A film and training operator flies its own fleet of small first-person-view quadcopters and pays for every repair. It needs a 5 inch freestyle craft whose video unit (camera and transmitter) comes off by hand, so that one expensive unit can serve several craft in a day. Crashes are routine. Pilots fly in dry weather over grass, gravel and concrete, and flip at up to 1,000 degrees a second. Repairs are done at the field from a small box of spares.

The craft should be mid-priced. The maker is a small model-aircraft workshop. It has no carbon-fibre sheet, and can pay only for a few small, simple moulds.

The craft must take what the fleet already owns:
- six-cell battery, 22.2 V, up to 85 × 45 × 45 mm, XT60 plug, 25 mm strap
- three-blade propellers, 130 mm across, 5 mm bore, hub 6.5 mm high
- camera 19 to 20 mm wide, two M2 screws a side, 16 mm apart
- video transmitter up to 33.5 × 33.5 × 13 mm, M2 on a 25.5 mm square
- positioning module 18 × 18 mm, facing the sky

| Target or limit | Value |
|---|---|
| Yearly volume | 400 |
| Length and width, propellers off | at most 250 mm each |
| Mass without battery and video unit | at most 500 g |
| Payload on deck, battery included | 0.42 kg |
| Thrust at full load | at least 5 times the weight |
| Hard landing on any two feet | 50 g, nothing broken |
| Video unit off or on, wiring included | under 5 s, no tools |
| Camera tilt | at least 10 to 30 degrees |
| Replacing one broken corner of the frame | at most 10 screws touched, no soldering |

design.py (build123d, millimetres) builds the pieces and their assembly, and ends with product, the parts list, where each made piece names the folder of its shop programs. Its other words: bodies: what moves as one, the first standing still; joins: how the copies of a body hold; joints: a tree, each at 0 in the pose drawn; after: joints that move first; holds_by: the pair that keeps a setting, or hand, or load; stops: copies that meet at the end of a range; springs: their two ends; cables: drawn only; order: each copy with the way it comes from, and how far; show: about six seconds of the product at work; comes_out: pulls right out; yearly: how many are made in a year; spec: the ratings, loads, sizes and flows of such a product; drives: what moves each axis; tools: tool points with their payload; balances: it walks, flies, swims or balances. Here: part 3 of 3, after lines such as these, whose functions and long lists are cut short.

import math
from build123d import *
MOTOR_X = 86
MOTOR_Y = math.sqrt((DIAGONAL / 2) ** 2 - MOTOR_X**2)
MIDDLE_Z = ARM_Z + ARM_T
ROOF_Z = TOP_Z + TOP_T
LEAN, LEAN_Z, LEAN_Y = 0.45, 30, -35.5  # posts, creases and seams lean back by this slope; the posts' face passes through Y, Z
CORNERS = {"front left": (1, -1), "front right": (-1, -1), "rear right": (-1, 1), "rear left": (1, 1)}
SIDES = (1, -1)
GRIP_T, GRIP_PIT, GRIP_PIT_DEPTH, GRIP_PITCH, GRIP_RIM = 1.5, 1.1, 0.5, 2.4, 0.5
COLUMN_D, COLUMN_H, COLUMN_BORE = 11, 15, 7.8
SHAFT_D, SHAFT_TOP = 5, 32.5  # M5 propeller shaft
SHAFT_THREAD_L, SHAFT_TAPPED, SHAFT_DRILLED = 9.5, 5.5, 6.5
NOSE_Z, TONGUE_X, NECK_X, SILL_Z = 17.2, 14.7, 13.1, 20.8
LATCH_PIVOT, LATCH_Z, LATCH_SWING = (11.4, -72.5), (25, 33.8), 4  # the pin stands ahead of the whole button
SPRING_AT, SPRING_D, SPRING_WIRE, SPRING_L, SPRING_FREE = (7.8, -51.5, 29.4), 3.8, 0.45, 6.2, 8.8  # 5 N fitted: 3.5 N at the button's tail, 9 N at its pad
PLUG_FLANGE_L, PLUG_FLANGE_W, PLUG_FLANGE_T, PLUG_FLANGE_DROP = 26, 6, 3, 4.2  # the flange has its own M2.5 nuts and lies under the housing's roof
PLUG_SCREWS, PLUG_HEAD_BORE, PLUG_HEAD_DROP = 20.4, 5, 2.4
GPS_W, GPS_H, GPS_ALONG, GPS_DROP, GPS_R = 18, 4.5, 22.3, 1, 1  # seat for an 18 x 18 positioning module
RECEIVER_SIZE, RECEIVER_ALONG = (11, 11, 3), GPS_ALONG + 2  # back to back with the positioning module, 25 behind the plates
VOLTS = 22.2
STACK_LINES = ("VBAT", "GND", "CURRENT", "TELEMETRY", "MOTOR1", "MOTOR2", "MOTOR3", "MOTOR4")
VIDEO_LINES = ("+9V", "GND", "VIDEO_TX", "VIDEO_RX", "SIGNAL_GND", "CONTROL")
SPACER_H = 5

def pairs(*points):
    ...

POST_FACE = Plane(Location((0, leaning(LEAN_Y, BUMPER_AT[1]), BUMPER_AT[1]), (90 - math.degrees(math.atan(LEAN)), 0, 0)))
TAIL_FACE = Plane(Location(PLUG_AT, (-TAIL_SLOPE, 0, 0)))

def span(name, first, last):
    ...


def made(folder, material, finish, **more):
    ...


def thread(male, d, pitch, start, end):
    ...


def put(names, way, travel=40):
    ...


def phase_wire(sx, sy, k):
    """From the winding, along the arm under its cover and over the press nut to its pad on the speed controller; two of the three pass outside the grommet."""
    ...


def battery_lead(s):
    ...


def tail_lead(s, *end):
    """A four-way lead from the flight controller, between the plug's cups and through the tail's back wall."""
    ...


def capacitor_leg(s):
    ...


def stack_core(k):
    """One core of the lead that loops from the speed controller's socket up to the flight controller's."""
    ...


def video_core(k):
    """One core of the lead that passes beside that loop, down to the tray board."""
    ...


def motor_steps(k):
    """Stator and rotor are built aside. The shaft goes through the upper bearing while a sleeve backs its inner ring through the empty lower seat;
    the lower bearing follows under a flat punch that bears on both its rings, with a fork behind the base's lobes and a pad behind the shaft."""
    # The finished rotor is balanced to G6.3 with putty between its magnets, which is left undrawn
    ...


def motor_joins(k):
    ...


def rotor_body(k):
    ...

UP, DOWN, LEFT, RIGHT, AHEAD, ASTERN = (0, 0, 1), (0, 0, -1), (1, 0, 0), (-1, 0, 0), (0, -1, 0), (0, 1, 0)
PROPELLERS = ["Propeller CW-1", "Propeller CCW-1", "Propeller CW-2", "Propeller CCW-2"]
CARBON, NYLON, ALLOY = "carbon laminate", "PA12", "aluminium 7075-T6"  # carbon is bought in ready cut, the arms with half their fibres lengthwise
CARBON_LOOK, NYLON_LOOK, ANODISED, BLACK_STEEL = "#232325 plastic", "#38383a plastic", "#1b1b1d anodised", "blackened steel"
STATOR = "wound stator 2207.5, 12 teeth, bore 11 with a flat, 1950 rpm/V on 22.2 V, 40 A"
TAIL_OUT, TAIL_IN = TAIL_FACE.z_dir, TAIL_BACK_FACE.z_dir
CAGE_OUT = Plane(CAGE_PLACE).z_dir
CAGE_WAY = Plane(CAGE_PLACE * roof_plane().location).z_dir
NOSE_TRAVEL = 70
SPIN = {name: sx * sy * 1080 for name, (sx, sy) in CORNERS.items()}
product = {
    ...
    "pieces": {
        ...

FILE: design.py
        "Middle plate": made("middle_plate", CARBON, CARBON_LOOK),
        "Top plate": made("top_plate", CARBON, CARBON_LOOK),
        "Arm": made("arm", CARBON, CARBON_LOOK),
        "Middle standoff": made("middle_standoff", ALLOY, ANODISED),
        "Rear standoff": made("rear_standoff", ALLOY, ANODISED),
        "Front post left": made("front_post_left", ALLOY, ANODISED),
        "Front post right": made("front_post_right", ALLOY, ANODISED),
        "Chin bar": made("chin_bar", ALLOY, ANODISED),
        "Chin bumper": made("chin_bumper", NYLON, NYLON_LOOK),
        "Tray rail left": made("tray_rail_left", NYLON, NYLON_LOOK),
        "Tray rail right": made("tray_rail_right", NYLON, NYLON_LOOK),
        "Side shell left": made("side_shell_left", NYLON, NYLON_LOOK),
        "Side shell right": made("side_shell_right", NYLON, NYLON_LOOK),
        "Grip left": made("grip_left", "rubber EPDM", "black rubber"),
        "Grip right": made("grip_right", "rubber EPDM", "black rubber"),
        "Foot left": made("foot_left", "TPU", "#1e1e20 plastic"),
        "Foot right": made("foot_right", "TPU", "#1e1e20 plastic"),
        "Wire cover": made("wire_cover", "PC", "#4a4a4e plastic"),
        "Motor base": made("motor_base", ALLOY, ANODISED),
        "Motor bell": made("motor_bell", ALLOY, ANODISED),
        "Flux ring": made("flux_ring", "mild steel S235", "zinc steel"),
        "Motor shaft": made("motor_shaft", "stainless steel 420", "stainless steel", threads=[thread(True, SHAFT_D, 0.8, (0, 0, SHAFT_TOP), (0, 0, SHAFT_TOP - SHAFT_THREAD_L))]),
        "Tail base": made("tail_base", NYLON, NYLON_LOOK),
        "Tail housing": made("tail_housing", NYLON, NYLON_LOOK),
        "Tail cap": made("tail_cap", NYLON, NYLON_LOOK),
        "Nose shell": made("nose_shell", NYLON, NYLON_LOOK),
        "Camera cage": made("camera_cage", ALLOY, "#3e3e41 anodised"),
        "Camera pad left": made("camera_pad_left", "TPU", "#262628 plastic"),
        "Camera pad right": made("camera_pad_right", "TPU", "#262628 plastic"),
        "Latch left": made("latch_left", NYLON, "#e8480f plastic"),
        "Latch right": made("latch_right", NYLON, "#e8480f plastic"),
        "Latch spring": made("latch_spring", "stainless steel 304", "stainless steel"),
        "Speed controller": made("speed_controller", "FR4", "black plastic"),
        "Flight controller": made("flight_controller", "FR4", "black plastic"),
        "Tray board": made("tray_board", "FR4", "black plastic"),
        "Nose board": made("nose_board", "FR4", "black plastic"),
        "Stator core": {"bought": STATOR, "material": "electrical steel M270-35A", "finish": "dark grey paint", "grams": 8},
        "Stator winding": {"bought": STATOR, "material": "copper", "finish": "copper", "grams": 4},
        "Magnet": {"bought": "arc magnet N52SH, R12.4 x R11.2 x 7.5, 20 degrees", "material": "neodymium", "finish": "nickel", "grams": 0.27},
        "Bearing outer ring": {"bought": "BEARING 684"},
        "Bearing inner ring": {"bought": "BEARING 684"},
        "Shaft washer": {"bought": "ISO7089 M2"},
        **{f"Propeller {hand}": {"bought": f"balanced three-blade propeller 5.1 x 3.7 inch, {hand}, bore 5", "material": "PC", "finish": "#2c2c30 plastic", "grams": 3.6}
           for hand in ("CW", "CCW")},
        "Propeller nut": {"bought": "ISO7040 M5", "finish": BLACK_STEEL},
        "Press nut": {"bought": "CLINCH M3", "finish": BLACK_STEEL},
        "Stack nut": {"bought": "ISO10511 M3"},
        "Arm screw": {"bought": "ISO7380 M3x14", "finish": BLACK_STEEL},
        "Motor screw": {"bought": "ISO7380 M3x10", "finish": BLACK_STEEL},
        "Frame screw": {"bought": "ISO7380 M3x8", "finish": BLACK_STEEL},
        "Top screw": {"bought": "ISO10642 M3x8", "finish": BLACK_STEEL},
        "Stack screw": {"bought": "ISO10642 M3x22", "finish": BLACK_STEEL},
        **{name: {"bought": "ISO4762 M2x5"} for name in ("Chin screw", "Rail screw", "Shaft screw")},
        **{name: {"bought": "ISO4762 M2x5", "finish": BLACK_STEEL} for name in ("Shell screw", "Cap screw", "Cage screw", "Spacer screw")},
        "Board screw": {"bought": "ISO4762 M2x3"},
        "Plug screw": {"bought": "ISO4762 M2.5x5"},
        "Nose bumper": {"bought": "FOOT 4x3"},
        "Tail insert": {"bought": "INSERT M2x3"},
        "Latch pin": {"bought": "coiled spring pin ISO 8750 1.5 x 16", "material": "stainless steel 304", "finish": "stainless steel", "grams": 0.14},
        "Spacer": {"bought": "hexagonal spacer M2 x 5, 4 across flats, tapped through", "material": "brass", "finish": "nickel", "grams": 0.45,
                   "threads": [thread(False, 2, 0.4, (0, 0, 0), (0, 0, SPACER_H))]},
        "Grommet": {"bought": "M3 board damping grommet 5.2 x 6.6", "material": "silicone", "finish": "blue rubber", "grams": 0.1},
        "Offset grommet": {"bought": "M3 board damping grommet 5.2 x 6.6, one long flange", "material": "silicone", "finish": "blue rubber", "grams": 0.1},
        "Battery plug": {"bought": "XT60E1-M panel plug with two M2.5 nuts in its flange, 60 A steadily, 180 A for seconds", "material": "PA6", "finish": "#e9a21c plastic", "grams": 5,
                         "threads": [thread(False, 2.5, 0.45, (x, 0, -PLUG_FLANGE_DROP), (x, 0, -PLUG_FLANGE_DROP - PLUG_FLANGE_T)) for x, _ in pairs((PLUG_SCREWS / 2, 0))]},
        "Capacitor": {"bought": "low-ESR electrolytic capacitor 1000 uF 35 V, 10 x 20", "material": "aluminium", "finish": "black plastic", "grams": 2.6},
        "Receiver": {"bought": "2.4 GHz control receiver with ceramic antenna, 5 V 0.5 W", "material": "FR4", "finish": "black plastic", "grams": 0.6},
        "Positioning module": {"bought": "GNSS module 18 x 18 with patch antenna, 5 V 0.2 W", "material": "ceramic", "finish": "#2a2a2c plastic", "grams": 4.9},
        "Contact block": {"bought": "6-way spring contact connector, 2 mm pitch, 3 A, 4 high, pressed to 3.2", "material": "PA6", "finish": "gold", "grams": 0.3},
    },
    "bodies": {
        "frame": ["Bottom plate-1"],
        **{f"{name} rotor": rotor_body(k) for k, name in enumerate(CORNERS)},
        "nose": ["Nose shell-1", "Camera cage-1", "Camera pad left-1", "Camera pad right-1", "Nose board-1", *span("Cage screw", 1, 2), *span("Latch pin", 1, 2),
                 *span("Latch spring", 1, 2), *span("Nose bumper", 1, 2)],
        "left latch": ["Latch left-1"],
        "right latch": ["Latch right-1"],
    },
    "joins": [
        *(join for k in range(4) for join in motor_joins(k)),
        *([name, "Middle plate-1", "press"] for name in span("Press nut", 1, 12)),  # laminate takes the knurled, broaching kind of this nut
        *([name, "Tail housing-1", "press"] for name in span("Tail insert", 1, 2)),  # knurled, and set with heat
        *([name, "Tail cap-1", "press"] for name in span("Tail insert", 3, 4)),  # knurled, and set with heat
        *([name, "Nose shell-1", "press"] for name in span("Latch pin", 1, 2)),
        *([f"Camera pad {hand}-1", "Camera cage-1", "press"] for hand in ("left", "right")),
        *([f"Grip {hand}-1", "Top plate-1", "glue"] for hand in ("left", "right")),  # self-adhesive backing
        ["Positioning module-1", "Tail cap-1", "glue"],  # flexible epoxy in the gap round its four flanks
        ["Receiver-1", "Positioning module-1", "glue"], ["Capacitor-1", "Bottom plate-1", "glue"],  # sleeved, and on foam tape
        *([name, "Nose shell-1", "glue"] for name in span("Nose bumper", 1, 2)),  # self-adhesive
        ["Nose board-1", "Nose shell-1", "glue"], ["Contact block-1", "Tray board-1", "solder"],
    ],
    "joints": [
        *({"name": f"{name} motor", "type": "hinge", "on": "frame", "moves": f"{name} rotor", "at": [sx * MOTOR_X, sy * MOTOR_Y, MIDDLE_Z + COLUMN_H], "axis": UP}
          for name, (sx, sy) in CORNERS.items()),
        {"name": "nose release", "type": "slide", "on": "frame", "moves": "nose", "at": [0, -60, NOSE_Z], "axis": AHEAD, "range": [0, NOSE_TRAVEL], "comes_out": True,
         "after": {"left button": LATCH_SWING, "right button": LATCH_SWING}, "holds_by": ["Latch left-1", "Front post left-1"]},
        *({"name": f"{hand} button", "type": "hinge", "on": "nose", "moves": f"{hand} latch", "at": [s * LATCH_PIVOT[0], LATCH_PIVOT[1], LEAN_Z], "axis": [0, 0, s],
           "range": [0, LATCH_SWING]} for hand, s in zip(("left", "right"), SIDES)),
    ],

    "stops": [{"joint": f"{hand} button", "at": angle, "between": [f"Latch {hand}-1", "Nose shell-1"]} for hand in ("left", "right") for angle in (0, LATCH_SWING)],
    "springs": [{"copy": f"Latch spring-{k + 1}", "from": ["nose", [s * SPRING_AT[0], *SPRING_AT[1:]]], "to": [f"{hand} latch", [s * (SPRING_AT[0] + SPRING_L), *SPRING_AT[1:]]]}
                for k, (hand, s) in enumerate(zip(("left", "right"), SIDES))],
    # 1950 rpm/V gives 4.9 mN m an ampere: 0.1 N m at 20 A, 0.2 at 40; 43,300 rpm unloaded on 22.2 V
    "drives": [{"joint": f"{name} motor", "by": [f"Stator core-{k + 1}", f"Flux ring-{k + 1}"], "rated": 0.1, "peak": 0.2, "speed": 43300 * 6, "brake": False}
               for k, name in enumerate(CORNERS)],
    # A 270 g battery and a 150 g camera; the pilot straps them on through the slots beside the top plate, and the straps are left off
    "tools": [{"on": "Top plate-1", "at": [0, 10, ROOF_Z + GRIP_T], "payload_kg": 0.42}],
    # Rails
    #   VBAT 22.2 V (25.2 full), 7 A in a hover, 80 A in a climb, 160 A for seconds: 6S battery, XT60, two 12 AWG leads, speed controller; the capacitor lies across its pads
    #     as on all such craft there is no fuse: shunts measure the current, and the flight controller watches it and the pack's voltage, and eases long climbs back to 60 A
    #   12 V 0.1 A and 3.3 V 0.1 A: regulators on the speed controller, for its gate drivers and processors
    #   5 V 1 A, 9 V 1 A (the plugs' limit) and 3.3 V 0.3 A: regulators on the flight controller, fed with VBAT by the eight-way lead; USB joins the 5 V rail alone, by a diode
    # Loads
    #   each motor: three half bridges of the speed controller, by three 20 AWG wires; back-EMF stands for an encoder, and the bridges brake
    #     switches of 1.2 milliohm: all four motors' bridges lose 4 W at 20 A each and 15 W at 40 A, and half as much again when hot
    #   speed controller: four motor signals, current and telemetry by the eight-way lead
    #   receiver and positioning module: 5 V and a serial port each, by four-way leads from the flight controller
    #   video unit: 9 V, ground, serial port and control line by a six-way lead, the tray board, its spring contacts and the nose board
    #   stop: the radio's arming switch and failsafe shut all bridges; the XT60 isolates
    # Plugs are left undrawn, and each four-way lead is one cable
    "cables": [
        *(phase_wire(sx, sy, k) for sx, sy in CORNERS.values() for k in range(3)),
        *(battery_lead(s) for s in SIDES),
        *(capacitor_leg(s) for s in SIDES),
        *(stack_core(k) for k in range(len(STACK_LINES))),
        *(video_core(k) for k in range(len(VIDEO_LINES))),
        tail_lead(1, TAIL_FACE.from_local_coords((-2.5, RECEIVER_ALONG - 3, -GPS_DROP - GPS_H - RECEIVER_SIZE[2] - 0.6)), (-0.2, 1, 0.4)),
        tail_lead(-1, TAIL_FACE.from_local_coords((0, GPS_ALONG - 5.5, -GPS_DROP - GPS_H - 0.6)), (0, 0.5, 1)),
    ],
    "order": [
        {"put": ["Bottom plate-1"]},
        put([*span("Rear standoff", 1, 2), "Front post left-1", "Front post right-1", "Chin bar-1"], UP), put(span("Frame screw", 3, 10), DOWN),
        {"group": "contacts", "steps": [{"put": ["Tray board-1"]}, put("Contact block-1", UP)]},
        put(span("Spacer", 1, 2), UP), put(span("Spacer screw", 1, 2), DOWN), put("@contacts", UP), put(span("Board screw", 1, 2), UP),
        put("Tray rail left-1", LEFT, 12), put("Tray rail right-1", RIGHT, 12), put(span("Rail screw", 1, 2), LEFT, 15), put(span("Rail screw", 3, 4), RIGHT, 15),
        put("Chin bumper-1", AHEAD), put(span("Chin screw", 1, 2), AHEAD),
        put(span("Arm", 1, 4)[0::2], UP), put(span("Arm", 1, 4)[1::2], UP),
        {"group": "deck", "steps": [{"put": ["Middle plate-1"]}, put(span("Press nut", 1, 12), UP), put(span("Stack screw", 1, 4), DOWN),
                                    put(span("Middle standoff", 1, 2), UP), put(span("Frame screw", 1, 2), DOWN)]},
        put("@deck", UP), put(span("Arm screw", 1, 8), DOWN),
        *(step for k in range(4) for step in motor_steps(k)),
        {"group": "speed controller", "steps": [{"put": ["Speed controller-1"]}, put(span("Grommet", 1, 4), UP)]},
        put("@speed controller", UP), put(["Capacitor-1", *span("Wire cover", 1, 4)], UP),
        {"group": "flight controller", "steps": [{"put": ["Flight controller-1"]}, put(span("Offset grommet", 1, 4), UP)]},
        put("@flight controller", UP), put(span("Stack nut", 1, 4), UP),
        {"group": "cap", "steps": [{"put": ["Tail cap-1"]}, put(span("Tail insert", 3, 4), TAIL_IN), put("Positioning module-1", -TAIL_OUT), put("Receiver-1", -TAIL_OUT)]},
        {"group": "tail", "steps": [{"put": ["Tail base-1"]}, put("@cap", -TAIL_IN), put(span("Cap screw", 1, 2), TAIL_IN, 10)]},
        {"group": "inlet", "steps": [{"put": ["Tail housing-1"]}, put("Tail insert-1", LEFT), put("Tail insert-2", RIGHT),
                                     put("Battery plug-1", -TAIL_OUT), put(span("Plug screw", 1, 2), TAIL_OUT)]},
        put("@tail", UP), put("@inlet", UP),
        {"put": ["Top plate-1"], "path": [[0, -6, 0], [0, 0, 30]]}, put(span("Top screw", 1, 6), UP),
        *({"put": [f"Side shell {hand}-1"], "path": [[s * 5, 0, 0], [0, 0, 40]]} for hand, s in zip(("left", "right"), SIDES)),
        put(span("Shell screw", 1, 3), LEFT, 15), put(span("Shell screw", 4, 6), RIGHT, 15),
        put(["Grip left-1", "Grip right-1"], UP),
        {"group": "cage", "steps": [{"put": ["Camera cage-1"]}, put("Camera pad left-1", LEFT), put("Camera pad right-1", RIGHT)]},
        {"group": "nose", "steps": [{"put": ["Nose shell-1"]}, put("@cage", CAGE_WAY), put(span("Cage screw", 1, 2), -CAGE_OUT, 10), put("Nose board-1", DOWN),
                                    put("Latch spring-1", LEFT), put("Latch spring-2", RIGHT),
                                    *({"put": [f"Latch {hand}-1"], "path": [[0, 16, 0], [s * 15, 0, 0]]} for hand, s in zip(("left", "right"), SIDES)),  # over the squeezed springs
                                    put(span("Latch pin", 1, 2), DOWN), put(span("Nose bumper", 1, 2), -POST_FACE.z_dir, 10)]},
        put("@nose", AHEAD, NOSE_TRAVEL),  # the ramps press the hooks in, and they snap behind the posts' shoulders
        put(PROPELLERS, UP), put(span("Propeller nut", 1, 4), UP),
    ],
    "show": [
        {"move": {"left button": LATCH_SWING, "right button": LATCH_SWING}, "seconds": 0.4},
        {"move": {"nose release": 45}, "seconds": 0.8},
        {"move": {"nose release": 0}, "seconds": 0.8},
        {"move": {"left button": 0, "right button": 0}, "seconds": 0.3},
        {"move": {f"{name} motor": turns for name, turns in SPIN.items()}, "seconds": 4, "steady": True},
    ],
    "spec": {
        "grams": 460,
        "volts": VOLTS,
    },
}
